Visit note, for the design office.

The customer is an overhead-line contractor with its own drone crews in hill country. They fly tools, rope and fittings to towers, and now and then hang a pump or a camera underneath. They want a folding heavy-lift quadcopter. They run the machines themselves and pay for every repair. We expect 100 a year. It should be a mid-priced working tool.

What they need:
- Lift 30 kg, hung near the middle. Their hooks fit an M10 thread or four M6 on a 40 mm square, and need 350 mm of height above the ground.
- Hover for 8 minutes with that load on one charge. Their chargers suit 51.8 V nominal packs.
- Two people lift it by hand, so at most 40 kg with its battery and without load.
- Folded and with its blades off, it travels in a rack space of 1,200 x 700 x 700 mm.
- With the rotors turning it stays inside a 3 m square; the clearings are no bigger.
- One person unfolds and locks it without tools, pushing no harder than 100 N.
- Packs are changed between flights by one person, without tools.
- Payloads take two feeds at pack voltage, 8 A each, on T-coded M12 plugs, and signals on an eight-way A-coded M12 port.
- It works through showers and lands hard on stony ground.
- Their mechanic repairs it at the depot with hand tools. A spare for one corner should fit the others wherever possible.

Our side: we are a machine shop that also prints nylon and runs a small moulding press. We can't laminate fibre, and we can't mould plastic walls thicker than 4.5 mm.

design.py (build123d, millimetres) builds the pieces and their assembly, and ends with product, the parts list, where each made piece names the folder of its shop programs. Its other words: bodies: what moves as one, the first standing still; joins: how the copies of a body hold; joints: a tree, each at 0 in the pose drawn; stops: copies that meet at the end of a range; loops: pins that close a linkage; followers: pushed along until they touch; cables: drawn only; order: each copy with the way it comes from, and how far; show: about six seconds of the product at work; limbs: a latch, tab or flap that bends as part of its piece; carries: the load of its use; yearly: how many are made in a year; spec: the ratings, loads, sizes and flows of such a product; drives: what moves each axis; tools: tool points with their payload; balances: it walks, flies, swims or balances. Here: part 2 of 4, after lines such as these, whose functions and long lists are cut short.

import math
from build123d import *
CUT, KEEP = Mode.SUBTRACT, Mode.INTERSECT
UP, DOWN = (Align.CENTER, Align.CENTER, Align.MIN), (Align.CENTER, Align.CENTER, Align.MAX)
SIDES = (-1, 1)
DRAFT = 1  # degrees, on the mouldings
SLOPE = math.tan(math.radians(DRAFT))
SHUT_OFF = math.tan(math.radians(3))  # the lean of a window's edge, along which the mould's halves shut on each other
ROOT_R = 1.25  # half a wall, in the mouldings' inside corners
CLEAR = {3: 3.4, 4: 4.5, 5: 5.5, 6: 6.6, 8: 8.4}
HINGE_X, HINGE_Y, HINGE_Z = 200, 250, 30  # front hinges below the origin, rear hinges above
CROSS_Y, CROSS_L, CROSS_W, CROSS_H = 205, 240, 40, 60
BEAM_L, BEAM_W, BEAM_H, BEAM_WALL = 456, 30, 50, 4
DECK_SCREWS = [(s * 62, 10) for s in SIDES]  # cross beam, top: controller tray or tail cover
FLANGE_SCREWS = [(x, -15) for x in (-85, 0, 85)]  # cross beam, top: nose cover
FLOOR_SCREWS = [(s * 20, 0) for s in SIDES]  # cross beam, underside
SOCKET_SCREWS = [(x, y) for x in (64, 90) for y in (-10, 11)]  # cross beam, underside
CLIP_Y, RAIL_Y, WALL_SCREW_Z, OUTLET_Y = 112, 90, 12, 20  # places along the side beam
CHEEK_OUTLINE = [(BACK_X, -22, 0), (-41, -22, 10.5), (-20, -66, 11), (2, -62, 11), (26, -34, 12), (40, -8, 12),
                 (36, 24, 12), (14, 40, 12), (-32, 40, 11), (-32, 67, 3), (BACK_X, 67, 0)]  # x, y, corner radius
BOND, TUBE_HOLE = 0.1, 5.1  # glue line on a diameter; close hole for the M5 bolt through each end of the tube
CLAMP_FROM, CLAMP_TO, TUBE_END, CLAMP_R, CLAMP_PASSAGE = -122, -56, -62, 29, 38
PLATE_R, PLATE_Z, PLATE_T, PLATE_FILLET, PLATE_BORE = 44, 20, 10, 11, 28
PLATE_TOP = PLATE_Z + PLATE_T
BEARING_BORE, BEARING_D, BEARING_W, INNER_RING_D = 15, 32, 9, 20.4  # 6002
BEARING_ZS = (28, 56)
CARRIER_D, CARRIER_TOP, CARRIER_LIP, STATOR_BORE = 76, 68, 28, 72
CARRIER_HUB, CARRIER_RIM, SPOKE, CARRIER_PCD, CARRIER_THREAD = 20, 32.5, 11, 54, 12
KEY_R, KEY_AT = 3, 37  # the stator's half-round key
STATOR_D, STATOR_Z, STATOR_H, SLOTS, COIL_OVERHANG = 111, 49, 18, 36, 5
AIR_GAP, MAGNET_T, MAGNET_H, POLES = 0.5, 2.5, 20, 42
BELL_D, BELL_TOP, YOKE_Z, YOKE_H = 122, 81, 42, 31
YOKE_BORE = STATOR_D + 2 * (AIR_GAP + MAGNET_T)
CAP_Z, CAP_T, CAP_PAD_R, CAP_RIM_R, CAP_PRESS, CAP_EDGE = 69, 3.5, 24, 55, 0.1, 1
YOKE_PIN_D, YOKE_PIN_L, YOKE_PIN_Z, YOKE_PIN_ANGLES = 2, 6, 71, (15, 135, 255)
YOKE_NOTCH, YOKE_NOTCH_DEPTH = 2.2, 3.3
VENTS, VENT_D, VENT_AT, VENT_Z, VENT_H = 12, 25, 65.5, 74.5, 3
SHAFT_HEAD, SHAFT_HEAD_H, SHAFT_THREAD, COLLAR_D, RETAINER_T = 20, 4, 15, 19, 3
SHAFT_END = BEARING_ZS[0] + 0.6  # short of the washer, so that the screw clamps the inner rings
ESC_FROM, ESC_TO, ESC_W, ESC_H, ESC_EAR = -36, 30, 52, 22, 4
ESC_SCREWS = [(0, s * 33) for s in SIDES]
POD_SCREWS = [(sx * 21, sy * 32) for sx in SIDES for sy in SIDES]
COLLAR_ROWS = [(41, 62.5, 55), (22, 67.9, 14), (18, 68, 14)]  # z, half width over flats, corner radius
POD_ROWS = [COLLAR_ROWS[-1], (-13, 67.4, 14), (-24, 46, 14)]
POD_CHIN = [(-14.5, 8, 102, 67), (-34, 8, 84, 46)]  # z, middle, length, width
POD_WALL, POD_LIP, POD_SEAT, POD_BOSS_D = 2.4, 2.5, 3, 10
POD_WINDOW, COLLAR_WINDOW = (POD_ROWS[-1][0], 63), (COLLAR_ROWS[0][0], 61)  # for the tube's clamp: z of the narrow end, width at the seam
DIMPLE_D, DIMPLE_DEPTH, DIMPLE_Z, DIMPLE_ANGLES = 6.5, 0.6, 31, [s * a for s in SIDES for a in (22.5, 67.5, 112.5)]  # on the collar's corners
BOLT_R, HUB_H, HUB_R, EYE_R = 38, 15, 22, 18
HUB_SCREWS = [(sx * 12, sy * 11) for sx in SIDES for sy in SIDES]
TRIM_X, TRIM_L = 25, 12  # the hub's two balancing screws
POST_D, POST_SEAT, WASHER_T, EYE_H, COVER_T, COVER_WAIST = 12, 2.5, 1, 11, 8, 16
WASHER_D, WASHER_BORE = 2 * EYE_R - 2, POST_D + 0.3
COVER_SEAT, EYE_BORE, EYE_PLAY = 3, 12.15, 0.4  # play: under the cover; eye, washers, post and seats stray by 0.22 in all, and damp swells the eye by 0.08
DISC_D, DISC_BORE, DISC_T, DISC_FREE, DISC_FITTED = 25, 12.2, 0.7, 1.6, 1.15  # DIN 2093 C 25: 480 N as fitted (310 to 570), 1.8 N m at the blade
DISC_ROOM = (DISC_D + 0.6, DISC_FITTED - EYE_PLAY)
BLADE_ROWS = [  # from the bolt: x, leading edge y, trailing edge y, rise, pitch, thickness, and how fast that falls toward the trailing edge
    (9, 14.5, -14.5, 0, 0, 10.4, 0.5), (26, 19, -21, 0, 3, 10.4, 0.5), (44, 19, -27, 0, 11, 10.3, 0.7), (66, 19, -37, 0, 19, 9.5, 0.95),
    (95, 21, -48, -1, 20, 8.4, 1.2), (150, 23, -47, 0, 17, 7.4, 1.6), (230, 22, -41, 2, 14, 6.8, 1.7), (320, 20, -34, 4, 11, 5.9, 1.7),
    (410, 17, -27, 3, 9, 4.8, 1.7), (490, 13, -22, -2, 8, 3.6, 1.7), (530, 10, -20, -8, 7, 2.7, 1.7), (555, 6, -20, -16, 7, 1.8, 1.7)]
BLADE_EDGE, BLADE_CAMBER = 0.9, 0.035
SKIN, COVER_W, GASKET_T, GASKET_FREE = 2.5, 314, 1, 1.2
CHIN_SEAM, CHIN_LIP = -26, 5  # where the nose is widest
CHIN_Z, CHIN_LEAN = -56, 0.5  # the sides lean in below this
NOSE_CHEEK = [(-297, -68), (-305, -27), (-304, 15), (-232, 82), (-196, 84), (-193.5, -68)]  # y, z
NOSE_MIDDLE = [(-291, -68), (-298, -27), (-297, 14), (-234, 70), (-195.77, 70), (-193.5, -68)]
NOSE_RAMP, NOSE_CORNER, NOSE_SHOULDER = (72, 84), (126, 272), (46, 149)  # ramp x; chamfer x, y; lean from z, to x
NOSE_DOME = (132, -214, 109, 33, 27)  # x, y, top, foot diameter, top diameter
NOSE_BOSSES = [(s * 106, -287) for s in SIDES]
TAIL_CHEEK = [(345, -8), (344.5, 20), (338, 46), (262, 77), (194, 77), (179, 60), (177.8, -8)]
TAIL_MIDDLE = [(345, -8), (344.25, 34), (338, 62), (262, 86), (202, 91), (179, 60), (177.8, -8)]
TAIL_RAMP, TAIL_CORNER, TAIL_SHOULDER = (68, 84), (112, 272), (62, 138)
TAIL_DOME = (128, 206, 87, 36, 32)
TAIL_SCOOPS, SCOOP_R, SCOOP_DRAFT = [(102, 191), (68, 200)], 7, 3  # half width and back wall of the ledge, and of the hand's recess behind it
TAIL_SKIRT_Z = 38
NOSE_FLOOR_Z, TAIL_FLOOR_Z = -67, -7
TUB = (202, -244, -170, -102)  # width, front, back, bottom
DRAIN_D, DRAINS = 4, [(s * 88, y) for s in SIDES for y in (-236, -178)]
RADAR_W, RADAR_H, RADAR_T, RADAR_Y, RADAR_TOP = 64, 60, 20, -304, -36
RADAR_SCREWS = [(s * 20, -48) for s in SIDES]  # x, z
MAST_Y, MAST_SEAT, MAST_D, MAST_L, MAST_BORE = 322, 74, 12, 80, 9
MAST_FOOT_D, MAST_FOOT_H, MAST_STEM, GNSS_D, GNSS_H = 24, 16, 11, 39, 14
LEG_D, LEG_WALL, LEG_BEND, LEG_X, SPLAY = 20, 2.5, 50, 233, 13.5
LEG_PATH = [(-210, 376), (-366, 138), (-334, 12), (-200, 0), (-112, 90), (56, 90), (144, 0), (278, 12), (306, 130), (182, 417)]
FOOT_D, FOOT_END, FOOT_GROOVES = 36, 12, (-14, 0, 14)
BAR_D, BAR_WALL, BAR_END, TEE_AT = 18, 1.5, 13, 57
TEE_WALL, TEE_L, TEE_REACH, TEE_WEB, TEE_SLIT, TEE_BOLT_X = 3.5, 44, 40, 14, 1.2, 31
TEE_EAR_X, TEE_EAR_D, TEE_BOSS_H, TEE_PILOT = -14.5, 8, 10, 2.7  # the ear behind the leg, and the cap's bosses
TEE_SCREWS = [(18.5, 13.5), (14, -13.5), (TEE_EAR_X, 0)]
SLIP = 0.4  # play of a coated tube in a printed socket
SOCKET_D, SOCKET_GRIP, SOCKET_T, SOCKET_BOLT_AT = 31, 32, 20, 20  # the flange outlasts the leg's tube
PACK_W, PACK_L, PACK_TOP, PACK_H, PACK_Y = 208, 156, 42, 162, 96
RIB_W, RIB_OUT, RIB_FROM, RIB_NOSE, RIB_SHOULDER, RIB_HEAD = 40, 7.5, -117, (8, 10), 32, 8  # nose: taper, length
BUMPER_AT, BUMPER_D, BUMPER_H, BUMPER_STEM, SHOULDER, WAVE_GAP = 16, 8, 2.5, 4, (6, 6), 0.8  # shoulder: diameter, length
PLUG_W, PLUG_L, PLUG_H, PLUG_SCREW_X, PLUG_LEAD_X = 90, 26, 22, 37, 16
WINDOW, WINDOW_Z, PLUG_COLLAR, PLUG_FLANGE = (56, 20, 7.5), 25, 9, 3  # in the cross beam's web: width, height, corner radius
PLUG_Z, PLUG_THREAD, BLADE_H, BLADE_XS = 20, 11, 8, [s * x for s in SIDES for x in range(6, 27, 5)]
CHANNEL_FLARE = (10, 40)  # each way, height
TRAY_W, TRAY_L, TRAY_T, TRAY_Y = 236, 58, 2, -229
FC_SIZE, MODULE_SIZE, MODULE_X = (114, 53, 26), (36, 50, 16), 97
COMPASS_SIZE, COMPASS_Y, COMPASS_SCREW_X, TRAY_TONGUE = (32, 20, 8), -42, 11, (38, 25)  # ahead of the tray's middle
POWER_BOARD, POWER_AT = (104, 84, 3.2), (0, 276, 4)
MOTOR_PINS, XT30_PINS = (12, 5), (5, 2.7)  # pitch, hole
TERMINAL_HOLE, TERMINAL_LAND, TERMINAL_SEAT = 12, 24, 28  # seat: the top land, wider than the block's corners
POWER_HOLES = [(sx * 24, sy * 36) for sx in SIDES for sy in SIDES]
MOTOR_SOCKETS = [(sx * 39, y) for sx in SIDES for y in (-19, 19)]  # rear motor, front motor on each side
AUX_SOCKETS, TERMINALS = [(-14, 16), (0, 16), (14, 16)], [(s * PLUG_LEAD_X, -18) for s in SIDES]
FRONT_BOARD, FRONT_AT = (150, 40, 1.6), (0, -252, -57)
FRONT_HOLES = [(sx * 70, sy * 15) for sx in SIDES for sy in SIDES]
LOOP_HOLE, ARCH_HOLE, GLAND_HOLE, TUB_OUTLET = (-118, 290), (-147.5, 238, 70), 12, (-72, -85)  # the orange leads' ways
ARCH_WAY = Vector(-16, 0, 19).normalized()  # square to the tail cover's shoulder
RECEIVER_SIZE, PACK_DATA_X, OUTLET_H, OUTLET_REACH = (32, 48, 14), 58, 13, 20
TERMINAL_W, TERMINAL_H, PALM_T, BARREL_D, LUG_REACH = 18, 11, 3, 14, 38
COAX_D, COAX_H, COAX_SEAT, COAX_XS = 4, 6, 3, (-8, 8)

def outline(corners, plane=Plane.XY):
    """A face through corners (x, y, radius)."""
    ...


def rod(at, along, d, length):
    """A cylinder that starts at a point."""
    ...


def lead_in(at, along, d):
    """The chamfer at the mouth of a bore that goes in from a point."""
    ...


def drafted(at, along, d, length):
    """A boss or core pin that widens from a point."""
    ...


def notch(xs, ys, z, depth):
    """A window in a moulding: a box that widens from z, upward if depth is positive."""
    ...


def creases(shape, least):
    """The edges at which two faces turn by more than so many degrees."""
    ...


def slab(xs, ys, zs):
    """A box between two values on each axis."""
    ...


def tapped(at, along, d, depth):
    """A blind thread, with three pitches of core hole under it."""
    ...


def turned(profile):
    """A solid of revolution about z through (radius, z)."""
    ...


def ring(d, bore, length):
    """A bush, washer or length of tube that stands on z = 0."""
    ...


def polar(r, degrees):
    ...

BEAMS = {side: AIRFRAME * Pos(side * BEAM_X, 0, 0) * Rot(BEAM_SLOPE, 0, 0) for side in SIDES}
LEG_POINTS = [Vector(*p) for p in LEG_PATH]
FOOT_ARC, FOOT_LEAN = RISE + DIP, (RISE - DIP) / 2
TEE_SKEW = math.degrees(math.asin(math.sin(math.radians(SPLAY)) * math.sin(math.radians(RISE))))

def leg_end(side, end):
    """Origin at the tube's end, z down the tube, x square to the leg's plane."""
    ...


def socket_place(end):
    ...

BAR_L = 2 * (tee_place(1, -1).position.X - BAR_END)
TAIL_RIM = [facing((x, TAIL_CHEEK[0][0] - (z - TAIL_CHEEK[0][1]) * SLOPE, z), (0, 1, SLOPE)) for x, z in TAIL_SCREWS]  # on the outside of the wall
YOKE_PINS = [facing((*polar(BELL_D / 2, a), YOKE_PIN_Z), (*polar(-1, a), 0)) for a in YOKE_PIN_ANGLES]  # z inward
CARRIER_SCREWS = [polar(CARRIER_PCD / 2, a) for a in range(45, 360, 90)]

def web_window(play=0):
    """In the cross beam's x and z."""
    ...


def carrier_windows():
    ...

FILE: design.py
CARRIER_PROFILE = [(BEARING_D / 2 + 0.4, PLATE_TOP), (CARRIER_D / 2, PLATE_TOP), (CARRIER_D / 2, STATOR_Z), (STATOR_BORE / 2 - 0.02, STATOR_Z),
                   (STATOR_BORE / 2 - 0.02, CARRIER_TOP - 0.5), (STATOR_BORE / 2 - 0.52, CARRIER_TOP), (CARRIER_LIP / 2, CARRIER_TOP),
                   (CARRIER_LIP / 2, BEARING_ZS[1] + BEARING_W), (BEARING_D / 2, BEARING_ZS[1] + BEARING_W), (BEARING_D / 2, PLATE_TOP + 0.4)]


def make_stator_carrier():
    """One bore takes both bearings; the lip above them holds the lift."""
    with BuildPart() as carrier:
        add(turned(CARRIER_PROFILE))
        extrude(carrier_windows(), CARRIER_TOP, mode=CUT)
        add(rod((*polar(KEY_AT, 45), STATOR_Z), (0, 0, 1), 2 * KEY_R, CARRIER_TOP) & rod((0, 0, STATOR_Z), (0, 0, 1), CARRIER_D, CARRIER_TOP), mode=CUT)
        add([tapped((x, y, PLATE_TOP), (0, 0, 1), 4, CARRIER_THREAD) for x, y in CARRIER_SCREWS], mode=CUT)
    return carrier.part


def make_stator():
    """Laminated core with 36 wound teeth."""
    back, tip = STATOR_BORE / 2 + 4.5, STATOR_D / 2
    with BuildPart() as stator:
        with BuildSketch(Plane.XY.offset(STATOR_Z)):
            Circle(tip)
            Circle(tip - 1.5, mode=CUT)
            with PolarLocations(tip - 1, SLOTS, 180 / SLOTS):
                Rectangle(4, 2.4, mode=CUT)
            Circle(back)
            with PolarLocations((back + tip) / 2 - 0.7, SLOTS):
                Rectangle(tip - back, 3.6)
            Circle(STATOR_BORE / 2, mode=CUT)
            with Locations(polar(KEY_AT, 45)):
                Circle(KEY_R - 0.05)
        extrude(amount=STATOR_H)
        with BuildSketch(Plane.XY.offset(STATOR_Z - COIL_OVERHANG)):
            with PolarLocations((back + tip) / 2 - 0.7, SLOTS):
                Rectangle(11, 6.4)
        extrude(amount=STATOR_H + 2 * COIL_OVERHANG)
    return stator.part


def make_magnet_ring():
    """42 magnets in their thin comb."""
    with BuildPart() as magnets:
        with BuildSketch():
            Circle(YOKE_BORE / 2 - 0.03)
            Circle(YOKE_BORE / 2 - MAGNET_T, mode=CUT)
            with PolarLocations(YOKE_BORE / 2 - MAGNET_T, POLES):
                Rectangle(3, 1.6, mode=CUT)
        extrude(amount=MAGNET_H)
    return magnets.part


YOKE_PROFILE = [(YOKE_BORE / 2, 0), (BELL_D / 2 - 0.5, 0), (BELL_D / 2, 0.5), (BELL_D / 2, YOKE_H), (YOKE_BORE / 2 + 0.4, YOKE_H), (YOKE_BORE / 2, YOKE_H - 0.4)]


def yoke_pin_holes():
    """Three spring pins stand out of the cap's spigot and back the yoke's press fit, hot or cold."""
    return [place * rod((0, 0, -1), (0, 0, 1), YOKE_PIN_D, YOKE_PIN_L + 2) for place in YOKE_PINS]


def make_rotor_yoke():
    """The steel wall of the bell, which closes the magnets' circuit. The open notches in its rim find the cap's pins as it is pressed on."""
    with BuildPart() as yoke:
        add(turned(YOKE_PROFILE))
        with Locations(*[Rot(0, 0, angle) * Pos(BELL_D / 2, 0, YOKE_H) for angle in YOKE_PIN_ANGLES]):
            Box(BELL_D - YOKE_BORE + 2, YOKE_NOTCH, YOKE_NOTCH_DEPTH, align=DOWN, mode=CUT)
    return yoke.part


def make_yoke_pin():
    return ring(YOKE_PIN_D, 1.2, YOKE_PIN_L)


SPIGOT_R = (YOKE_BORE + CAP_PRESS) / 2
CAP_PROFILE = [(BEARING_BORE / 2, BEARING_ZS[1] + BEARING_W), (COLLAR_D / 2, BEARING_ZS[1] + BEARING_W), (COLLAR_D / 2, CAP_Z), (SPIGOT_R - 0.4, CAP_Z),
               (SPIGOT_R, CAP_Z + 0.4), (SPIGOT_R, YOKE_Z + YOKE_H), (BELL_D / 2, YOKE_Z + YOKE_H), (BELL_D / 2, BELL_TOP - CAP_EDGE),
               (BELL_D / 2 - CAP_EDGE, BELL_TOP), (BEARING_BORE / 2, BELL_TOP)]


def make_bell_cap():
    """The windows in its rim throw out the air that comes up through the windings; the wall under them takes the balancing putty."""
    with BuildPart() as cap:
        add(turned(CAP_PROFILE))
        add(lead_in((0, 0, BELL_TOP), (0, 0, -1), BEARING_BORE), mode=CUT)
        with BuildSketch(Plane.XY.offset(CAP_Z)):
            Circle(CAP_RIM_R)
            Circle(CAP_PAD_R, mode=CUT)
        extrude(amount=BELL_TOP - CAP_T - CAP_Z, mode=CUT)
        with BuildSketch(Plane.XY.offset(VENT_Z)):
            with PolarLocations(VENT_AT, VENTS):
                Circle(VENT_D / 2)
        extrude(amount=VENT_H, mode=CUT)
        with Locations(*HUB_SCREWS):
            Hole(2)
        add(yoke_pin_holes(), mode=CUT)
    return cap.part


SHAFT_R = BEARING_BORE / 2 - 0.005
SHAFT_PROFILE = [(0, SHAFT_END), (SHAFT_R - 0.5, SHAFT_END), (SHAFT_R, SHAFT_END + 0.5), (SHAFT_R, BELL_TOP), (SHAFT_HEAD / 2 - 0.02, BELL_TOP),
                 (SHAFT_HEAD / 2 - 0.02, BELL_TOP + SHAFT_HEAD_H - 0.5), (SHAFT_HEAD / 2 - 0.52, BELL_TOP + SHAFT_HEAD_H), (0, BELL_TOP + SHAFT_HEAD_H)]


def make_rotor_shaft():
    """Its head holds the bell down and centres the propeller's hub."""
    with BuildPart() as shaft:
        add(turned(SHAFT_PROFILE))
        add(tapped((0, 0, SHAFT_END), (0, 0, 1), 6, SHAFT_THREAD), mode=CUT)
    return shaft.part


BEARING_GAP = BEARING_ZS[1] - BEARING_ZS[0] - BEARING_W


def make_inner_spacer():
    return ring(COLLAR_D, BEARING_BORE + 0.2, BEARING_GAP)


def make_outer_spacer():
    return ring(BEARING_D - 0.2, CARRIER_LIP, BEARING_GAP)


def make_shaft_washer():
    return ring(COLLAR_D, CLEAR[6], RETAINER_T)


def make_inner_ring():
    return ring(INNER_RING_D, BEARING_BORE, BEARING_W)


def make_outer_ring():
    """With the balls and both seals, which lie 0.3 under its faces."""
    r, seal, bore = BEARING_D / 2, CARRIER_LIP / 2 - 0.5, INNER_RING_D / 2 + 0.05
    return turned([(bore, 0.3), (seal, 0.3), (seal, 0), (r, 0), (r, BEARING_W), (seal, BEARING_W), (seal, BEARING_W - 0.3), (bore, BEARING_W - 0.3)])


def make_motor_controller():
    """Potted; its metal lid lies on z = 0, against the motor base."""
    with BuildPart() as esc:
        add(slab((ESC_FROM, ESC_TO), (-ESC_W / 2, ESC_W / 2), (-ESC_H, 0)))
        fillet(esc.edges().filter_by(Axis.Z), 4)
        with BuildSketch():
            SlotCenterToCenter(2 * ESC_SCREWS[1][1], 10, rotation=90)
            with Locations(*ESC_SCREWS):
                Circle(CLEAR[3] / 2, mode=CUT)
        extrude(amount=-ESC_EAR)
        with Locations(*[(x, 0, -ESC_H) for x in range(ESC_FROM + 8, ESC_TO - 4, 7)]):
            Box(2, ESC_W - 10, 6, align=DOWN)
    return esc.part


def octagons(rows, inset, lift=0):
    """An eight-sided solid through rows; lift raises the lower ones, to leave a floor."""
    with BuildPart() as body:
        for k, (z, half, radius) in enumerate(rows):
            with BuildSketch(Plane.XY.offset(z + lift * k / 2)) as row:
                RegularPolygon(half - inset, 8, major_radius=False, rotation=22.5)
                fillet(row.vertices(), radius - inset)
        loft(ruled=True)
    return body.part


def pod_body(inset):
    with BuildPart() as body:
        add(octagons(POD_ROWS, inset, inset))
        if not inset:
            fillet(body.edges().group_by(Axis.Z)[0], ROOT_R + POD_WALL)
        for z, middle, length, width in POD_CHIN:
            with BuildSketch(Plane.XY.offset(z + inset)):
                with Locations((middle, 0)):
                    RectangleRounded(length - 2 * inset, width - 2 * inset, 8 - inset)
        loft(ruled=True)
        if inset:  # inside, at the wall's foot and round the chin's floor
            for z in (POD_ROWS[1][0] + inset / 2, POD_CHIN[1][0] + inset):
                fillet(body.edges().filter_by_position(Axis.Z, z - 0.1, z + 0.1), ROOT_R)
        else:  # outside, round the chin's root
            fillet(body.edges(Select.NEW), ROOT_R)
    return body.part


def pod_lip(inset, height):
    z, half, radius = POD_ROWS[0]
    return octagons([(z + height, half, radius), (z, half, radius)], inset)


def pod_wells():
    """The pod's screws go in from below."""
    return [drafted((x, y, PLATE_Z - POD_SEAT), (0, 0, -1), 6.5, 60) for x, y in POD_SCREWS]


def pod_boss():
    """It rises from the pod's floor on a rounded root."""
    floor, top = POD_ROWS[-1][0] + POD_WALL, POD_BOSS_D / 2
    foot = top + (PLATE_Z - floor) * SLOPE
    with BuildPart() as boss:
        revolve(outline([(0, PLATE_Z, 0), (top, PLATE_Z, 0), (foot, floor, ROOT_R), (foot + ROOT_R, floor, 0), (foot + ROOT_R, POD_CHIN[1][0], 0), (0, POD_CHIN[1][0], 0)], Plane.XZ), Axis.Z)
    return boss.part


def clamp_room(z, width):
    """The window for the tube's clamp in pod or collar, which widens from z to the seam between them."""
    rise = POD_ROWS[0][0] - z
    half = width / 2 - abs(rise) * SHUT_OFF
    return notch((CLAMP_FROM, CLAMP_TO + 8), (-half, half), z, rise + math.copysign(2 * POD_LIP, rise))


def make_motor_pod():
    """An eight-sided cup with a chin. It comes up from below; cooling air enters by the slots."""
    outside = pod_body(0)
    with BuildPart() as pod:
        add([outside, pod_lip(POD_WALL / 2 + 0.05, POD_LIP)])
        add([pod_body(POD_WALL), pod_lip(POD_WALL, POD_LIP)], mode=CUT)
        add([Pos(x, y) * pod_boss() & (outside + slab((-50, 50), (-50, 50), (0, PLATE_Z))) for x, y in POD_SCREWS])
        add(clamp_room(*POD_WINDOW), mode=CUT)
        add(pod_wells() + [rod((x, y, PLATE_Z), (0, 0, -1), CLEAR[3], POD_SEAT) for x, y in POD_SCREWS], mode=CUT)
        with BuildSketch(Plane.XY.offset(POD_CHIN[1][0])):
            with Locations((POD_CHIN[1][1], 0)), GridLocations(9, 0, 7, 1):
                SlotOverall(30, 4, rotation=90)
        extrude(amount=POD_WALL + 1, mode=CUT)
    return pod.part


def dimples():
    """Shallow and round, so that they leave the mould with the collar's slope."""
    skin, ball = octagons(COLLAR_ROWS, 0), (DIMPLE_D**2 / 4 + DIMPLE_DEPTH**2) / (2 * DIMPLE_DEPTH)
    hits = [max(skin.find_intersection_points(Axis((0, 0, DIMPLE_Z), (*polar(1, a), 0))), key=lambda hit: hit[0].dot(Vector(*polar(1, a)))) for a in DIMPLE_ANGLES]
    return [Pos(at + normal * (ball - DIMPLE_DEPTH)) * Solid.make_sphere(ball, angle1=-90, angle2=90) for at, normal in hits]


def make_pod_collar():
    """Bonded over the pod's lip; it closes in toward the bell."""
    # apart from the pod, so that both leave their moulds
    with BuildPart() as collar:
        add(octagons(COLLAR_ROWS, 0))
        add([octagons(COLLAR_ROWS, POD_WALL), pod_lip(POD_WALL / 2, POD_LIP + 0.1)], mode=CUT)
        add([clamp_room(*COLLAR_WINDOW), *dimples()], mode=CUT)
    return collar.part


# ---------------------------------------------------------------- Propeller


def hub_plan():
    with BuildSketch() as plan:
        SlotCenterToCenter(2 * BOLT_R, 2 * EYE_R)
        Circle(HUB_R)
        fillet(plan.vertices().filter_by(lambda v: abs(v.X) < HUB_R - 1), 8)
    return plan.sketch


def make_propeller_hub():
    """A set screw in each cross hole trims the rotor: by its length along the blades (100 g mm either way), by its place across them (45 g mm)."""
    with BuildPart() as hub:
        extrude(hub_plan(), HUB_H)
        Hole(SHAFT_HEAD / 2)
        add(lead_in((0, 0, 0), (0, 0, 1), SHAFT_HEAD), mode=CUT)
        with Locations(*[(x, y, HUB_H) for x, y in HUB_SCREWS]):
            CounterBoreHole(CLEAR[4] / 2, 4, 4.5)
        with Locations(*[(s * BOLT_R, 0, HUB_H) for s in SIDES]):
            CounterBoreHole(4, POST_D / 2, POST_SEAT)
        add([rod((s * TRIM_X, -EYE_R, HUB_H / 2), (0, 1, 0), 6, 2 * EYE_R) for s in SIDES], mode=CUT)
    return hub.part


def cover_plan():
    with BuildSketch() as plan:
        Rectangle(2 * BOLT_R, COVER_WAIST)
        with Locations(*[(s * BOLT_R, 0) for s in SIDES]):
            Circle(EYE_R - 1)
        fillet(plan.vertices().filter_by(lambda v: abs(v.X) < BOLT_R), 12)
    return plan.sketch


def make_clamp_cover():
    """It is bolted hard on both posts and ties them together against the blades' pull; a disc spring lies in each recess."""
    with BuildPart() as cover:
        extrude(cover_plan(), COVER_T)
        with Locations(*[(s * BOLT_R, 0) for s in SIDES]):
            Hole(CLEAR[8] / 2)
            Cylinder(POST_D / 2, COVER_SEAT, align=UP, mode=CUT)
            Cylinder(DISC_ROOM[0] / 2, DISC_ROOM[1], align=UP, mode=CUT)
    return cover.part


def make_blade_post():
    """It takes the bolt's whole preload, metal on metal, and leaves the blade's eye to the disc spring."""
    return ring(POST_D - 0.04, CLEAR[8], POST_SEAT + EYE_H + 2 * WASHER_T + EYE_PLAY + COVER_SEAT)


def make_blade_spring():
    """Drawn free; its rim lies on the upper washer, and the cover presses it down to DISC_FITTED."""
    return turned([(DISC_D / 2, 0), (DISC_D / 2, DISC_T), (DISC_BORE / 2, DISC_FREE), (DISC_BORE / 2, DISC_FREE - DISC_T)])


def make_blade_washer():
    return ring(WASHER_D, WASHER_BORE, WASHER_T)


def blade_lines(row):
    """Mean line of one section from the leading edge, and the half thickness at each of its points."""
    x, lead, trail, rise, pitch, thick, fall = row
    line, halves, crest = [], [], 1 / (1 + 2 * fall)
    for t in (0, 0.04, 0.14, 0.3, 0.5, 0.7, 0.87, 1):
        y = lead + (trail - lead) * t
        camber = BLADE_CAMBER * (lead - trail) * min(pitch / 7, 1) * 4 * t * (1 - t)
        line.append(Vector(x, y, rise + y * math.tan(math.radians(pitch)) + camber))
        halves.append(Vector(0, 0, (BLADE_EDGE + (thick - BLADE_EDGE) * math.sqrt(t / crest) * ((1 - t) / (1 - crest)) ** fall) / 2))
    return line, halves


def blade_spline(points):
    return Edge.make_spline(points, parameters=[0, 0.09, 0.21, 0.36, 0.54, 0.72, 0.88, 1])


def aerofoil():
    """Along x from the blade's bolt; it leads with +y."""
    sections = []
    for row in BLADE_ROWS:
        line, halves = blade_lines(row)
        back, face = [p + h for p, h in zip(line, halves)], [p - h for p, h in zip(line, halves)]
        sections.append(Face(Wire([blade_spline(back), Edge.make_line(back[-1], face[-1]), blade_spline(face), Edge.make_line(face[0], back[0])])))
    with BuildPart() as part:
        loft(sections)
    return part.part


def make_blade_ccw():
    """A stock blade, solid from eye to tip: the shank bears about 23 MPa in a loaded hover, and 42 MPa at full speed."""
    half, draft = EYE_H / 2, EYE_H / 2 * math.tan(math.radians(1.5))
    with BuildPart() as blade:
        add(aerofoil())
        add(turned([(0, -half), (EYE_R - draft, -half), (EYE_R, 0), (EYE_R - draft, half), (0, half)]))
        Hole(EYE_BORE / 2)
    return blade.part


def other_hand(shape):
    with BuildPart() as part:
        add(shape)
        mirror(about=Plane.XZ, mode=Mode.REPLACE)
    return part.part


def make_blade_cw():
    return other_hand(make_blade_ccw())


# ---------------------------------------------------------------- Covers


def shrunk(corners, inset, radius):
    """A side view moved in by inset; its first and last corners are the open underside."""
    first, last = ((y + (y - y1) * 2 * inset / (z1 - z), z - 2 * inset) for (y, z), (y1, z1) in (corners[:2], corners[:-3:-1]))
    corners = [first, *corners[1:-1], last]
    with BuildSketch() as view:
        add(outline([(y, z, 0) for y, z in corners]))
        if inset:
            offset(amount=-inset, kind=Kind.INTERSECTION)
        fillet(view.vertices().sort_by(Axis.Y)[2:], radius - inset)
    return view.face()


def cover_plan_of(cheek, corner, inset):
    """A cover from above, with its two bevelled corners."""
    tip, end = max((y for y, z in cheek), key=abs), math.copysign(1, cheek[0][0])
    half = [(COVER_W / 2, end * 170), (COVER_W / 2, end * corner[1]), (corner[0] - 5, tip + end * 5)]
    with BuildSketch() as plan:
        add(outline([(end * x, y, 0) for x, y in half + [(-x, y) for x, y in half[::-1]]]))
        if inset:
            offset(amount=-inset, kind=Kind.INTERSECTION)
        fillet(plan.vertices().filter_by(lambda v: abs(abs(v.Y) - corner[1]) < 5), 8 - inset)
    return plan.face()


def cover_body(cheek, middle, ramp, corner, shoulder, widest, inset):
    """The faceted solid of either cover: two cheeks, two ramps and a middle panel, with draft above the height where it is widest."""
    half, top = COVER_W / 2, max(z for y, z in cheek) + 1
    rows = [(-half - 1, cheek), (-ramp[1], cheek), (-ramp[0], middle), (ramp[0], middle), (ramp[1], cheek), (half + 1, cheek)]
    lean = (half - shoulder[1]) / (top - shoulder[0])
    chin = [(half + k * CHIN_LEAN - inset * math.hypot(1, CHIN_LEAN), CHIN_Z + k) for k in (-30, 15)]
    side = chin + [(x - inset * math.hypot(1, lean), z) for x, z in ((half + 12 * lean, shoulder[0] - 12), (shoulder[1] - 30 * lean, top + 30))]
    with BuildPart() as sides:
        plan = Pos(0, 0, widest) * cover_plan_of(cheek, corner, inset)
        extrude(plan, 130, dir=(0, 0, 1), taper=DRAFT)
        extrude(plan, 60, dir=(0, 0, -1))
    with BuildPart() as body:
        loft([Plane.YZ.offset(x) * shrunk(corners, inset, 6) for x, corners in rows], ruled=True)
        add(sides.part, mode=KEEP)
        extrude(outline([(x, z, 0) for x, z in side + [(-x, z) for x, z in side[::-1]]], Plane.XZ), 400, both=True, mode=KEEP)
    return body.part


def moulded_body(cheek, middle, ramp, corner, shoulder, widest, inset):
    """The same for the mould: the room inside starts at the parting, and is rounded where the side walls meet the roof and the end walls."""
    with BuildPart() as body:
        add(cover_body(cheek, middle, ramp, corner, shoulder, widest, inset))
        if inset:
            split(bisect_by=Plane.XY.offset(widest))
            fillet([edge for edge in creases(body.part, 5) if abs(edge.center().X) > ramp[1] + 1 and edge.center().Z > widest + 1], ROOT_R)
    return body.part


def dome(sizes, side, inset, height):
    x, y, top, foot_d, top_d = sizes
    with BuildPart() as part:
        with Locations((side * x, y, top - height)):
            Cone(foot_d / 2 - inset, top_d / 2 - inset, height - inset, align=UP)
        fillet(part.edges().sort_by(Axis.Z)[-1], max(3 - inset, ROOT_R))
    return part.part


NOSE = (NOSE_CHEEK, NOSE_MIDDLE, NOSE_RAMP, NOSE_CORNER, NOSE_SHOULDER, CHIN_SEAM)


def nose_body(inset):
    with BuildPart() as body:
        add(moulded_body(*NOSE, inset))
        add([dome(NOSE_DOME, s, inset, 32 + inset) for s in SIDES])
    return body.part


NOSE_SEAT, TAIL_SEAT = (CROSS_H / 2 + end * HINGE_Z + GASKET_T for end in SIDES)
BRACKET_Y = HINGE_Y - CHEEK_OUTLINE[0][1] + 2


def nose_room():
    """What is cut from the nose for the beams and the hinge brackets."""
    return [notch((-200, 200), (-BEAM_L / 2 - 1, 0), NOSE_SEAT, -100), *[notch((s * 140, s * 200), (-BRACKET_Y, 0), NOSE_SEAT, -100) for s in SIDES]]


def make_nose_cover():
    """Its flange is screwed to the front cross beam; the domes hold the radio's antennas."""
    with BuildPart() as cover:
        add(nose_body(0))
        add([nose_body(SKIN), *nose_room(), slab((-200, 200), (-400, 0), (-100, CHIN_SEAM))], mode=CUT)
        add(slab((2 - CROSS_L / 2, CROSS_L / 2 - 2), (NOSE_CHEEK[-2][0], CROSS_W / 2 - CROSS_Y), (NOSE_SEAT, NOSE_SEAT + SKIN)))
        flange = cover.faces().filter_by(Plane.XY).filter_by_position(Axis.Z, NOSE_SEAT + 1, NOSE_SEAT + SKIN + 1)
        fillet(flange.edges().filter_by_position(Axis.Y, NOSE_CHEEK[-2][0], NOSE_CHEEK[-1][0]), ROOT_R)
        add([rod((x, -CROSS_Y - y, NOSE_SEAT), (0, 0, 1), CLEAR[4], SKIN) for x, y in FLANGE_SCREWS], mode=CUT)
    return cover.part


def make_nose_chin():
    """Bonded into the nose cover by its lip; the floor is screwed to its two bosses."""
    # apart from the cover, whose mould it would lock
    floor, lip = NOSE_FLOOR_Z + SKIN, slab((-200, 200), (-400, 0), (CHIN_SEAM - CHIN_LIP, CHIN_SEAM + CHIN_LIP))
    outside, inside = cover_body(*NOSE, 0), cover_body(*NOSE, SKIN)
    with BuildPart() as chin:
        add(outside & slab((-200, 200), (-400, 0), (-100, CHIN_SEAM)))
        add(inside - lip - [rod((x, y, floor), (0, 0, 1), 9, 12).fuse(slab((x - 1.2, x + 1.2), (y, y - 25), (floor, floor + 12))) for x, y in NOSE_BOSSES], mode=CUT)
        add(cover_body(*NOSE, SKIN + BOND) & lip)
        add([cover_body(*NOSE, 2 * SKIN) & lip, *nose_room()], mode=CUT)
        add(slab((-RADAR_W / 2 - 1, RADAR_W / 2 + 1), (-320, -280), (-100, RADAR_TOP + 1)), mode=CUT)
        add([rod((x, y, floor), (0, 0, 1), 4, 9) for x, y in NOSE_BOSSES], mode=CUT)
    return chin.part

def scoop(half, back, inset):
    """A recess in the tail cover's front; its floor lies on the gasket."""
    with BuildPart() as part:
        with BuildSketch(Plane.XY.offset(TAIL_SEAT + SKIN - inset)):
            with Locations((0, back - 25)):
                RectangleRounded(2 * (half + inset), 2 * (25 + inset), SCOOP_R + inset)
        extrude(amount=40, taper=-SCOOP_DRAFT)
        fillet(part.edges().group_by(Axis.Z)[0], ROOT_R + inset)
    return part.part


def tail_body(inset):
    with BuildPart() as body:
        add(moulded_body(TAIL_CHEEK, TAIL_MIDDLE, TAIL_RAMP, TAIL_CORNER, TAIL_SHOULDER, TAIL_CHEEK[0][1], inset))
        add([*[dome(TAIL_DOME, s, inset, 24) for s in SIDES], dome((0, MAST_Y, MAST_SEAT, MAST_FOOT_D + 8, MAST_FOOT_D + 7), 1, inset, 14)])
        if not inset:  # round the domes' feet
            fillet(body.edges(Select.NEW), ROOT_R)
        for half, back in TAIL_SCOOPS:
            add(scoop(half, back, inset), mode=CUT)
        if inset:  # inside, where the recesses meet the roof
            front = creases(body.part, 45).filter_by_position(Axis.Y, 0, CROSS_Y)
            fillet([edge for edge in front if abs(edge.center().X) < TAIL_SCOOPS[0][0] + 2 * SKIN and edge.center().Z > TAIL_SKIRT_Z], ROOT_R)
    return body.part


def tail_wells():
    """The tail cover's screws go in from above."""
    return [drafted((x, CROSS_Y + y, TAIL_SEAT + SKIN), (0, 0, 1), 9, 40) for x, y in DECK_SCREWS]


def tail_room():
    """What is cut from the tail for the cross beam, the side beams and the hinge brackets."""
    return [notch((-200, 200), (0, BEAM_L / 2 + 5), TAIL_SKIRT_Z, -60),
            *[notch((s * (CROSS_L / 2 - 0.5), s * 200), (0, BEAM_L / 2), TAIL_SEAT - 8, -80) for s in SIDES],
            *[notch((s * 149, s * 200), (0, BRACKET_Y), TAIL_SEAT, -80) for s in SIDES]]


def tail_moulding():
    with BuildPart() as inside:
        add(tail_body(SKIN))
        add([drafted((x, CROSS_Y + y, TAIL_SEAT), (0, 0, 1), 13, 40) for x, y in DECK_SCREWS], mode=CUT)
    with BuildPart() as cover:
        add(tail_body(0))
        add([inside.part, *tail_room()], mode=CUT)
        add(tail_wells() + [rod((x, CROSS_Y + y, TAIL_SEAT), (0, 0, 1), CLEAR[4], SKIN) for x, y in DECK_SCREWS], mode=CUT)
        add(rod((0, MAST_Y, MAST_SEAT), (0, 0, -1), 10.4, SKIN), mode=CUT)
    return cover.part


def make_tail_cover():
    """The holes across the pull are drilled."""
    with BuildPart() as cover:
        add(tail_moulding())
        add([place * rod((0, 0, 1), (0, 0, -1), CLEAR[3], SKIN + 2) for place in TAIL_RIM], mode=CUT)
        add(rod(Vector(*ARCH_HOLE) + ARCH_WAY, -ARCH_WAY, GLAND_HOLE, SKIN + 2), mode=CUT)
    return cover.part


def make_cover_gasket():
    """A strip on the cross beam's top, in the cross beam's x and y."""
    with BuildPart() as gasket:
        with BuildSketch():
            RectangleRounded(CROSS_L - 4, CROSS_W, 2)
            with Locations(*DECK_SCREWS, *FLANGE_SCREWS):
                Circle(CLEAR[4] / 2, mode=CUT)
        extrude(amount=GASKET_FREE)
    return gasket.part


def board_posts(at, holes, floor):
    return [rod((at[0] + x, at[1] + y, floor), (0, 0, 1), 7.5, at[2] - floor) for x, y in holes]


def make_nose_floor():
    """Closes the nose from below, carries front board and radar, and hides the leg sockets' screws in its tub, which is roofed behind the cross beam and drained."""
    width, front, back, bottom = TUB
    z, beam, edge = NOSE_FLOOR_Z, -HINGE_Z - CROSS_H / 2, -CROSS_Y - CROSS_W / 2 - 5
    half = [(116, edge), (116, -262), (146, -262), (146, -276), (127, -293), (NOSE_RAMP[1] + 1, -293), (NOSE_RAMP[0] + 1, -287.5)]
    with BuildPart() as floor:
        extrude(outline([(x, y, 0) for x, y in half + [(-x, y) for x, y in half[::-1]]], Plane.XY.offset(z)), SKIN)
        with BuildSketch(Plane.XY.offset(bottom)):
            with Locations((0, (front + back) / 2)):
                RectangleRounded(width, back - front, 8)
        extrude(amount=z - bottom + SKIN)
        fillet(floor.edges().group_by(Axis.Z)[0], 4)
        with BuildSketch(Plane.XY.offset(bottom + SKIN)):
            with Locations((0, (front + back) / 2)):
                RectangleRounded(width - 2 * SKIN, back - front - 2 * SKIN, 8 - SKIN)
        extrude(amount=z - bottom, mode=CUT)
        eaves = CROSS_W / 2 - CROSS_Y + 1
        extrude(outline([(-width / 2, eaves, 0), (width / 2, eaves, 0), (width / 2, back, 8), (-width / 2, back, 8)], Plane.XY.offset(z)), SKIN)
        add([slab((s * 50, s * 120), (edge, eaves), (beam - SOCKET_T - 1, 0)) for s in SIDES], mode=CUT)
        add([rod((x, y, bottom), (0, 0, 1), DRAIN_D, SKIN) for x, y in DRAINS], mode=CUT)
        for x, y in FLOOR_SCREWS:
            add(rod((x, -CROSS_Y - y, bottom + 1), (0, 0, 1), 14, beam - bottom - 1))
            add([rod((x, -CROSS_Y - y, bottom), (0, 0, 1), 9, beam - bottom - 3), rod((x, -CROSS_Y - y, bottom), (0, 0, 1), CLEAR[4], 50)], mode=CUT)
        add(board_posts(FRONT_AT, [h for h in FRONT_HOLES if h[1] < 0], z + 1) + board_posts(FRONT_AT, [h for h in FRONT_HOLES if h[1] > 0], bottom + 1))
        add([rod((x, FRONT_AT[1] + y, FRONT_AT[2]), (0, 0, -1), 4, 8) for x, y in FRONT_HOLES], mode=CUT)
        wall = RADAR_Y + RADAR_T
        add(slab((-RADAR_W / 2 - 0.5, RADAR_W / 2 + 0.5), (-320, wall), (-120, 0)), mode=CUT)
        add(slab((-RADAR_W / 2, RADAR_W / 2), (wall, wall + 4), (z, RADAR_TOP - 5)))
        add([rod((x, wall, h), (0, 1, 0), CLEAR[3], 4) for x, h in RADAR_SCREWS], mode=CUT)
        add([rod((x, y, z), (0, 0, 1), CLEAR[3], SKIN) for x, y in NOSE_BOSSES], mode=CUT)
        add(rod((TUB_OUTLET[0], back, TUB_OUTLET[1]), (0, -1, 0), GLAND_HOLE + 0.3, SKIN), mode=CUT)
    return floor.part


def make_tail_floor():
    """Closes the tail from below and carries the power board."""
    z, beam, edge = TAIL_FLOOR_Z, HINGE_Z - CROSS_H / 2, CROSS_Y + CROSS_W / 2 + 5
    half = [(40, CROSS_Y - 12), (40, edge), (148, edge), (148, 277), (108, 341)]
    with BuildPart() as floor:
        extrude(outline([(x, y, 0) for x, y in half + [(-x, y) for x, y in half[::-1]]], Plane.XY.offset(z)), SKIN)
        add([slab((x - 1.2, x + 1.2), (CROSS_Y - 12, 325), (z + 1, beam - 0.5)) for x in (-36, 0, 36)])
        add([rod((x, CROSS_Y + y, z), (0, 0, 1), 14, beam - z) for x, y in FLOOR_SCREWS])
        add([rod((x, CROSS_Y + y, z), (0, 0, 1), CLEAR[4], beam - z) for x, y in FLOOR_SCREWS], mode=CUT)
        add(board_posts(POWER_AT, POWER_HOLES, z + 1))
        add([rod((x, POWER_AT[1] + y, POWER_AT[2]), (0, 0, -1), 4, 8) for x, y in POWER_HOLES], mode=CUT)
        for place in TAIL_RIM:
            add(place * slab((-5, 5), (-5, 5), (-SKIN - 10, -SKIN)))
            add(place * rod((0, 0, -SKIN), (0, 0, -1), 4, 9), mode=CUT)
        add(rod((*LOOP_HOLE, z), (0, 0, 1), GLAND_HOLE, SKIN), mode=CUT)
    return floor.part


def tray_blank():
    width, length = TRAY_TONGUE
    with BuildPart() as tray:
        with BuildSketch():
            RectangleRounded(TRAY_W, TRAY_L, 6)
            with Locations((0, -TRAY_L / 2)):
                RectangleRounded(width, 2 * length, 4)
            with Locations(*[(x, -CROSS_Y - y - TRAY_Y) for x, y in DECK_SCREWS]):
                Circle(CLEAR[4] / 2, mode=CUT)
            with Locations(*[(x, -13) for x, y in DECK_SCREWS]):
                SlotOverall(18, 9, rotation=90, mode=CUT)
        extrude(amount=TRAY_T)
    return tray.part


def make_controller_tray():
    """Its tongue carries the compass, which two screws set square to the flight controller."""
    with BuildPart() as tray:
        add(tray_blank())
        with Locations(*[(s * COMPASS_SCREW_X, COMPASS_Y) for s in SIDES]):
            Hole(1.5)
    return tray.part


MAST_FOOT_PROFILE = [(2.75, -MAST_STEM), (4.1, -MAST_STEM), (5, 0.9 - MAST_STEM), (5, -3), (4, -3), (4, 0), (MAST_FOOT_D / 2, 0), (MAST_FOOT_D / 2, 3),
                     (8, 5), (8, MAST_FOOT_H), (MAST_D / 2 + BOND / 2, MAST_FOOT_H), (MAST_D / 2 + BOND / 2, 3), (2.75, 3)]


def make_mast_foot():
    """An M10 stem goes through the tail cover; the lead runs inside."""
    return turned(MAST_FOOT_PROFILE)


def make_mast():
    return ring(MAST_D, MAST_BORE, MAST_L)


# ---------------------------------------------------------------- Landing gear


def make_leg():
    with BuildPart() as leg:
        with BuildLine() as path:
            FilletPolyline(*LEG_PATH, radius=LEG_BEND)
        with BuildSketch(Plane(LEG_POINTS[0], z_dir=LEG_POINTS[1] - LEG_POINTS[0])):
            Circle(LEG_D / 2)
            Circle(LEG_D / 2 - LEG_WALL, mode=CUT)
        sweep(path=path.wire())
        for tip, knee in (LEG_POINTS[:2], LEG_POINTS[:-3:-1]):
            add(rod(tip + (knee - tip).normalized() * SOCKET_BOLT_AT - Vector(0, 0, LEG_D), (0, 0, 1), CLEAR[4], 2 * LEG_D), mode=CUT)
    return leg.part


def leg_socket(side, end):
    """Flange under the cross beam (z = 0), and a boss that takes the leg's end on a cross bolt."""
    tube = Plane(socket_place(end).inverse() * leg_end(side, end))
    tip = tube.origin
    near, far = min(-CROSS_W / 2, tip.Y - 18), max(CROSS_W / 2, tip.Y + 18)
    plan = [(54, -CROSS_W / 2, 5), (100, -CROSS_W / 2, 0), (116, near, 0), (156, near, 6), (156, far, 6), (54, CROSS_W / 2, 5)]
    with BuildPart() as socket:
        extrude(outline([(side * x, y, r) for x, y, r in plan]), -SOCKET_T)
        add(rod(tip - tube.z_dir * 20, tube.z_dir, SOCKET_D, SOCKET_GRIP + 20))
        add(slab((-300, 300), (-100, 100), (0, 50)), mode=CUT)
        add(socket_place(end).inverse() * BEAMS[side] * slab((-16, 16), (-BEAM_L / 2, BEAM_L / 2), (-BEAM_H / 2 - 0.4, 0)), mode=CUT)
        add([rod(tip, tube.z_dir, LEG_D + SLIP, 60), lead_in(tip + tube.z_dir * SOCKET_GRIP, -tube.z_dir, LEG_D + SLIP)], mode=CUT)
        bolt = tip + tube.z_dir * SOCKET_BOLT_AT
        add(rod(bolt - tube.x_dir * 20, tube.x_dir, CLEAR[4], 40), mode=CUT)
        add([rod(bolt + tube.x_dir * s * (SOCKET_D / 2 - 1), tube.x_dir * s, 11, 4) for s in SIDES], mode=CUT)
        add([rod((side * x, end * y, 0), (0, 0, -1), CLEAR[4], SOCKET_T) for x, y in SOCKET_SCREWS], mode=CUT)
    return socket.part


def make_leg_socket_front_left():
    return leg_socket(-1, -1)


def make_leg_socket_front_right():
    return leg_socket(1, -1)


def make_leg_socket_rear_left():
    return leg_socket(-1, 1)


def make_leg_socket_rear_right():
    return leg_socket(1, 1)


def make_crossbar():
    with BuildPart() as bar:
        add(ring(BAR_D, BAR_D - 2 * BAR_WALL, BAR_L))
        add([rod((-BAR_D, 0, z), (1, 0, 0), CLEAR[4], 2 * BAR_D) for z in (TEE_BOLT_X - BAR_END, BAR_L - TEE_BOLT_X + BAR_END)], mode=CUT)
    return bar.part


def tee_half(side):
    """One of two halves that go straight onto the tubes; three thread-forming screws and the crossbar's bolt draw them shut."""
    leg = Vector(*polar(1, 90 - TEE_SKEW))
    pad = BAR_D / 2 + TEE_WALL
    with BuildPart() as tee:
        add(rod(leg * -TEE_L / 2, leg, LEG_D + 2 * TEE_WALL, TEE_L))
        add(rod((0, 0, 0), (1, 0, 0), 2 * pad - 0.5, TEE_REACH))
        extrude(outline([(3, 18, 0), (23, 18, 5), (TEE_REACH - 2, 8, 0), (TEE_REACH - 2, -8, 0), (18, -19, 5), (-3, -18, 0)]), TEE_WEB / 2, both=True)
        with BuildSketch():
            with Locations((TEE_EAR_X / 2, 0)):
                SlotCenterToCenter(-TEE_EAR_X, TEE_EAR_D)
        extrude(amount=TEE_WEB / 2, both=True)
        with Locations((TEE_BOLT_X, 0)):
            Cylinder(5, 2 * pad)
            Hole(CLEAR[4] / 2)
        if side < 0:
            add([rod((x, y, 0), (0, 0, -1), TEE_EAR_D, TEE_BOSS_H) for x, y in TEE_SCREWS])
        add([rod(leg * -TEE_L, leg, LEG_D, 2 * TEE_L), rod((BAR_END, 0, 0), (1, 0, 0), BAR_D, TEE_REACH)], mode=CUT)
        add(lead_in((TEE_REACH, 0, 0), (-1, 0, 0), BAR_D), mode=CUT)
        add(slab((-50, 50), (-50, 50), (side * TEE_SLIT / 2, -side * 50)), mode=CUT)
        with Locations(*TEE_SCREWS):
            Hole((4 if side > 0 else TEE_PILOT) / 2)
        add([rod((x, y, TEE_WEB / 2), (0, 0, 1), 7.5, 20) for x, y in TEE_SCREWS], mode=CUT)
    return tee.part


def make_tee():
    return tee_half(1)


def make_tee_cap():
    return tee_half(-1)


def foot_sweep(d, end, taper):
    """A solid round the leg's lower bend, which runs on straight for end at each side."""
    with BuildPart() as part:
        start = Plane(Vector(*polar(LEG_BEND, -90 - FOOT_ARC / 2)), z_dir=Vector(*polar(1, 180 - FOOT_ARC / 2)))
        finish = Plane(Vector(*polar(LEG_BEND, -90 + FOOT_ARC / 2)), z_dir=Vector(*polar(1, FOOT_ARC / 2)))
        with BuildSketch(start):
            Circle(d / 2)
        revolve(axis=Axis.Z, revolution_arc=FOOT_ARC)
        for plane in (start, finish):
            with Locations(plane):
                Cone(d / 2, d / 2 - taper, end, align=UP) if taper else Cylinder(d / 2, end, align=UP)
    return part.part


def make_foot_half():
    """Two alike are bonded round each lower bend."""
    with BuildPart() as foot:
        add(foot_sweep(FOOT_D, FOOT_END, 3))
        for angle in FOOT_GROOVES:
            with Locations(Plane(Vector(*polar(LEG_BEND, angle - 90)), z_dir=Vector(*polar(1, angle)))):
                Torus(FOOT_D / 2 + 0.3, 1.5, mode=CUT)
        add(foot_sweep(LEG_D + BOND, FOOT_END + 1, 0), mode=CUT)
        add(slab((-60, 60), (-90, 0), (-30, 0)), mode=CUT)
    return foot.part


# ---------------------------------------------------------------- Boards and bought units


def bare_board(size, holes):
    with BuildPart() as board:
        with BuildSketch():
            RectangleRounded(size[0], size[1], 3)
            with Locations(*holes):
                Circle(1.6, mode=CUT)
        extrude(amount=size[2])
    return board.part


def make_power_board():
    with BuildPart() as board:
        add(bare_board(POWER_BOARD, POWER_HOLES))
        for sockets, (pitch, hole) in ((MOTOR_SOCKETS, MOTOR_PINS), (AUX_SOCKETS, XT30_PINS)):
            with Locations(*sockets), GridLocations(0, pitch, 1, 2):
                Hole(hole / 2)
        with Locations(*TERMINALS):
            Hole(TERMINAL_HOLE / 2)
    return board.part


def make_front_board():
    return bare_board(FRONT_BOARD, FRONT_HOLES)


def make_battery():
    """14S pack with a guide rib down each side, a handle, and its contacts in a flared channel at the back."""
    plug_y, bottom, reach = CROSS_Y - CROSS_W / 2 - PLUG_L - PACK_Y, PACK_TOP - PACK_H, PACK_W / 2 + RIB_OUT
    (taper, nose), half = RIB_NOSE, RIB_W / 2
    side_view = [(half - taper, RIB_FROM), (half, RIB_FROM + nose), (half, RIB_SHOULDER), (half + RIB_HEAD, RIB_SHOULDER + RIB_HEAD), (half + RIB_HEAD, PACK_TOP)]
    end_view = [(reach - taper, RIB_FROM), (reach, RIB_FROM + nose), (reach, PACK_TOP)]
    with BuildPart() as ribs:
        extrude(outline([(RAIL_Y - PACK_Y + y, z, 0) for y, z in side_view + [(-y, z) for y, z in side_view[::-1]]], Plane.YZ), reach, both=True)
        extrude(outline([(x, z, 0) for x, z in end_view + [(-x, z) for x, z in end_view[::-1]]], Plane.XZ), PACK_L, both=True, mode=KEEP)
    with BuildPart() as pack:
        add(slab((-PACK_W / 2, PACK_W / 2), (-PACK_L / 2, PACK_L / 2), (PACK_TOP - PACK_H, PACK_TOP)))
        fillet(pack.edges().filter_by(Axis.Z), 10)
        chamfer(pack.edges().group_by(Axis.Z)[0] + pack.edges().group_by(Axis.Z)[-1], 3)
        add(ribs.part)
        add([slab((x - 4, x + 4), (-PACK_L / 2, 2 - PACK_L / 2), (PACK_TOP - PACK_H + 15, PACK_TOP - 25)) for x in range(-80, 81, 16)], mode=CUT)
        add(slab((-48, 48), (-30, 30), (PACK_TOP - 22, PACK_TOP)), mode=CUT)
        bow = [(-62, -4, 0), (-50, 12, 6), (50, 12, 6), (62, -4, 0), (48, -4, 0), (44, 3, 3), (-44, 3, 3), (-48, -4, 0)]
        extrude(outline([(x, PACK_TOP + z, r) for x, z, r in bow], Plane.XZ), 9, both=True)
        add([rod((x, -50, PACK_TOP), (0, 0, 1), d, h) for x, d, h in ((-75, 16, 2), (PACK_DATA_X, 14, 12))])  # switch, data socket
        add(slab((-PLUG_W / 2 - 1, PLUG_W / 2 + 1), (plug_y - 1, PACK_L), (bottom, PLUG_Z + PLUG_H / 2 + 1)), mode=CUT)
        for z, grow in ((bottom, 1 + CHANNEL_FLARE[0]), (bottom + CHANNEL_FLARE[1], 1)):
            with BuildSketch(Plane((0, plug_y + PLUG_L / 2, z))):
                Rectangle(PLUG_W + 2 * grow, PLUG_L + 2 * grow)
        loft(ruled=True, mode=CUT)
        add([slab((x - 0.75, x + 0.75), (plug_y + 1.5, plug_y + 13.5), (0, PLUG_Z + PLUG_H / 2 + BLADE_H + 1)) for x in BLADE_XS], mode=CUT)
    return pack.part


def make_battery_connector():
    """Back on y = 0; five 100 A blades for each pole. They float 1 mm in the housing, so that only the rails carry the pack.
    Its collar fills the web's window. With its two leads and their lugs it is one harness, which four screws free toward the bay."""
    with BuildPart() as plug:
        add(slab((-PLUG_W / 2, PLUG_W / 2), (-PLUG_L, 0), (-PLUG_H / 2, PLUG_H / 2)))
        add(slab((-PLUG_W / 2, PLUG_W / 2), (-PLUG_FLANGE, 0), (0, WINDOW_Z - PLUG_Z + WINDOW[1] / 2 + 2)))
        extrude(Pos(0, 0, HINGE_Z - PLUG_Z) * (Plane.XZ * web_window(0.3)), PLUG_COLLAR, dir=(0, 1, 0))
        add([slab((x - 0.75, x + 0.75), (2 - PLUG_L, 13 - PLUG_L), (0, PLUG_H / 2 + BLADE_H)) for x in BLADE_XS])
        for s in SIDES:
            add([rod((s * PLUG_SCREW_X, 0, 0), (0, -1, 0), CLEAR[4], 8), rod((s * PLUG_SCREW_X, -8, 0), (0, -1, 0), 8.5, PLUG_L)], mode=CUT)
    return plug.part


def case(size, radius=4):
    with BuildPart() as part:
        with BuildSketch():
            RectangleRounded(size[0], size[1], radius)
        extrude(amount=size[2])
        chamfer(part.edges().group_by(Axis.Z)[-1], 1.5)
    return part.part


def make_flight_controller():
    return case(FC_SIZE)


def make_power_module():
    return case(MODULE_SIZE)


def make_compass():
    """In the nose, half a metre from the pack's leads and midway between the front motors' leads, whose fields mostly cancel there."""
    with BuildPart() as compass:
        add(case(COMPASS_SIZE))
        with Locations(*[(s * COMPASS_SCREW_X, 0) for s in SIDES]):
            Hole(1.6)
    return compass.part


def make_radio_receiver():
    with BuildPart() as receiver:
        add(case(RECEIVER_SIZE))
        add([rod((x, 0, RECEIVER_SIZE[2]), (0, 0, -1), COAX_D - 1, COAX_SEAT + 0.5) for x in COAX_XS], mode=CUT)  # antenna sockets
    return receiver.part


def make_antenna_plug():
    return turned([(0, -COAX_SEAT), (COAX_D / 2 - 0.5, -COAX_SEAT), (COAX_D / 2 - 0.5, 0), (COAX_D / 2, 0), (COAX_D / 2, COAX_H), (0, COAX_H)])


def make_radio_antenna():
    return turned([(0, 0), (9, 0), (9, -20), (3, -24), (0, -24)])


def make_satellite_receiver():
    """Its neck goes over the mast, whose end lies at z = 0; a groove parts lid and base. It gives no heading, so it needs no clocking."""
    r, bore = GNSS_D / 2, (MAST_D + BOND) / 2
    return turned([(0, 0), (bore, 0), (bore, -8), (8, -8), (9, -3), (r - 3, -3), (r, 0), (r, 1.5), (r - 2, 1.5), (r - 2, 3.5), (r, 3.5),
                   (r, GNSS_H - 8), (r - 4, GNSS_H - 4), (0, GNSS_H - 3)])


def make_radar():
    """Looks along -y; its back is y = 0 and its top z = 0."""
    with BuildPart() as radar:
        add(slab((-RADAR_W / 2, RADAR_W / 2), (-RADAR_T, 0), (-RADAR_H, 0)))
        fillet(radar.edges().filter_by(Axis.Y), 3)
        chamfer(radar.edges().group_by(Axis.Y)[0], 1.5)
        add(slab((-RADAR_W / 2, RADAR_W / 2), (-RADAR_T, 0.8 - RADAR_T), (-35, -34)), mode=CUT)
        add([rod((x, 0, z - RADAR_TOP), (0, -1, 0), 3, 7) for x, z in RADAR_SCREWS], mode=CUT)
    return radar.part


def keyed(width, depth, grow):
    """A plug's section, with two corners cut so that it fits one way only."""
    w, d, c = width / 2 + grow, depth / 2 + grow, depth / 4
    return outline([(-w, -d, 0), (w - c, -d, 0), (w, c - d, 0), (w, d - c, 0), (w - c, d, 0), (-w, d, 0)])


def socket_shell(width, depth, length, mouth):
    """Opens toward +z."""
    with BuildPart() as shell:
        Box(width, depth, length, align=UP)
        extrude(Plane.XY.offset(length - mouth) * keyed(width, depth, -0.9), mouth, mode=CUT)
    return shell.part


def plug_body(width, depth, grip, mouth):
    """Its shoulder is z = 0, its nose below."""
    with BuildPart() as plug:
        Box(width, depth, grip, align=UP)
        extrude(keyed(width, depth, -0.89), -(mouth - 0.5))
    return plug.part


def make_command_port():
    """M12 x 1 panel socket under its sealing cap."""
    with BuildPart() as socket:
        with BuildSketch():
            RegularPolygon(8, 6, major_radius=False)
        extrude(amount=3)
        add([rod((0, 0, -8), (0, 0, 1), 12, 8), rod((0, 0, 3), (0, 0, 1), 14, OUTLET_H + 4)])
    return socket.part


def make_payload_socket():
    """M12 x 1 panel socket, with its angled plug toward +x."""
    with BuildPart() as socket:
        add([make_command_port(), rod((0, 0, OUTLET_H), (1, 0, 0), 11, OUTLET_REACH)])
    return socket.part


def make_power_terminal():
    with BuildPart() as terminal:
        Box(TERMINAL_W, TERMINAL_W, TERMINAL_H, align=UP)
        add(rod((0, 0, 1), (0, 0, 1), 8, TERMINAL_H), mode=CUT)
        Cylinder(TERMINAL_HOLE / 2 - 0.1, POWER_BOARD[2] + 1, align=DOWN)
    return terminal.part


def make_cable_lug():
    with BuildPart() as lug:
        add([rod((0, 0, 0), (0, 0, 1), TERMINAL_W, PALM_T), slab((-4, 4), (-20, 0), (0.5, PALM_T)), rod((0, -14, BARREL_D / 2), (0, -1, 0), BARREL_D, LUG_REACH - 14)])
        Hole(CLEAR[8] / 2)
    return lug.part


def grommet(d, bore, length):
    return turned([(bore / 2, -2), (d / 2 + 2, -2), (d / 2 + 2, 0), (d / 2, 0), (d / 2, length), (bore / 2, length)])


def make_floor_grommet():
    return grommet(GLAND_HOLE, 7, SKIN + 2)


# ---------------------------------------------------------------- Standard parts

CAP_HEADS = {3: (5.5, 2.5), 4: (7, 3), 5: (8.5, 4), 6: (10, 5)}  # head, key
BUTTON_HEADS = {4: (7.6, 2.2, 2.5), 5: (9.5, 2.75, 3), 6: (10.5, 3.3, 4), 8: (14, 4.4, 5)}  # head, height, key
NUTS = {3: (5.5, 2.4, 4), 4: (7, 3.2, 5), 5: (8, 4.7, 6.2), 10: (16, 5, 5), 12: (18, 6, 6)}  # flats, hexagon's height, height


def screw(d, length, head, key):
    """Shank below z = 0; head is the outline above it."""
    top = head[-1][1]
    with BuildPart() as part:
        add(turned([(0, -length), (d / 2 - 0.4, -length), (d / 2, 0.4 - length), (d / 2, 0), *head, (0, top)]))
        with BuildSketch(Plane.XY.offset(top)):
            RegularPolygon(key / 2, 6, major_radius=False)
        extrude(amount=-0.55 * top, mode=CUT)
    return part.part


def cap_screw(d, length):
    head, key = CAP_HEADS[d]
    return screw(d, length, [(head / 2, 0), (head / 2, 0.9 * d), (0.45 * head, d)], key)


def button_screw(d, length):
    head, high, key = BUTTON_HEADS[d]
    return screw(d, length, [(head / 2, 0), (head / 2, 0.15 * high), (0.44 * head, 0.45 * high), (0.34 * head, 0.75 * high), (0.235 * head, high)], key)


def set_screw(d, length):
    """ISO 4026; its socket's end is z = 0."""
    with BuildPart() as part:
        add(turned([(0, -length), (d / 3, -length), (d / 2, d / 6 - length), (d / 2, 0), (0, 0)]))
        with BuildSketch():
            RegularPolygon(d / 4, 6, major_radius=False)
        extrude(amount=-0.6 * d, mode=CUT)
    return part.part


def tapping_screw(length):
    """Pan head, 3.5 mm, for plastics."""
    with BuildPart() as part:
        add(turned([(0, -length), (0.35, -length), (1.75, 2.8 - length), (1.75, 0), (3.3, 0), (3.3, 1.7), (2.25, 2.9), (0, 2.9)]))
        with BuildSketch(Plane.XY.offset(2.9)):
            for angle in (0, 90):
                Rectangle(3.6, 0.8, rotation=angle)
        extrude(amount=-1.5, mode=CUT)
    return part.part


def flanged_screw(length):
    """ISO 7380-2, M6."""
    return screw(6, length, [(6.8, 0), (6.8, 1.2), (5, 1.2), (4.2, 2.3), (2.7, 3.3)], 4)


def shoulder_screw():
    """ISO 7379, M5."""
    d, length = SHOULDER
    with BuildPart() as part:
        add(screw(5, length + 9.5, [(5, 0), (5, 4), (4.5, 4.5)], 3))
        Cylinder(d / 2 - 0.02, length, align=DOWN)
    return part.part


def nut(d):
    flats, hexagon, high = NUTS[d]
    with BuildPart() as part:
        with BuildSketch():
            RegularPolygon(flats / 2, 6, major_radius=False)
        extrude(amount=hexagon)
        Cylinder(0.46 * flats, high, align=UP)
        Hole(d / 2)
    return part.part


def make_insert(d=3, length=6):
    return turned([(d / 2, 0), (d / 2 + 0.5, 0), (d / 2 + 0.5, -length), (d / 2, -length)])


# ---------------------------------------------------------------- Places of the small parts

FLIP = Rot(180, 0, 0)
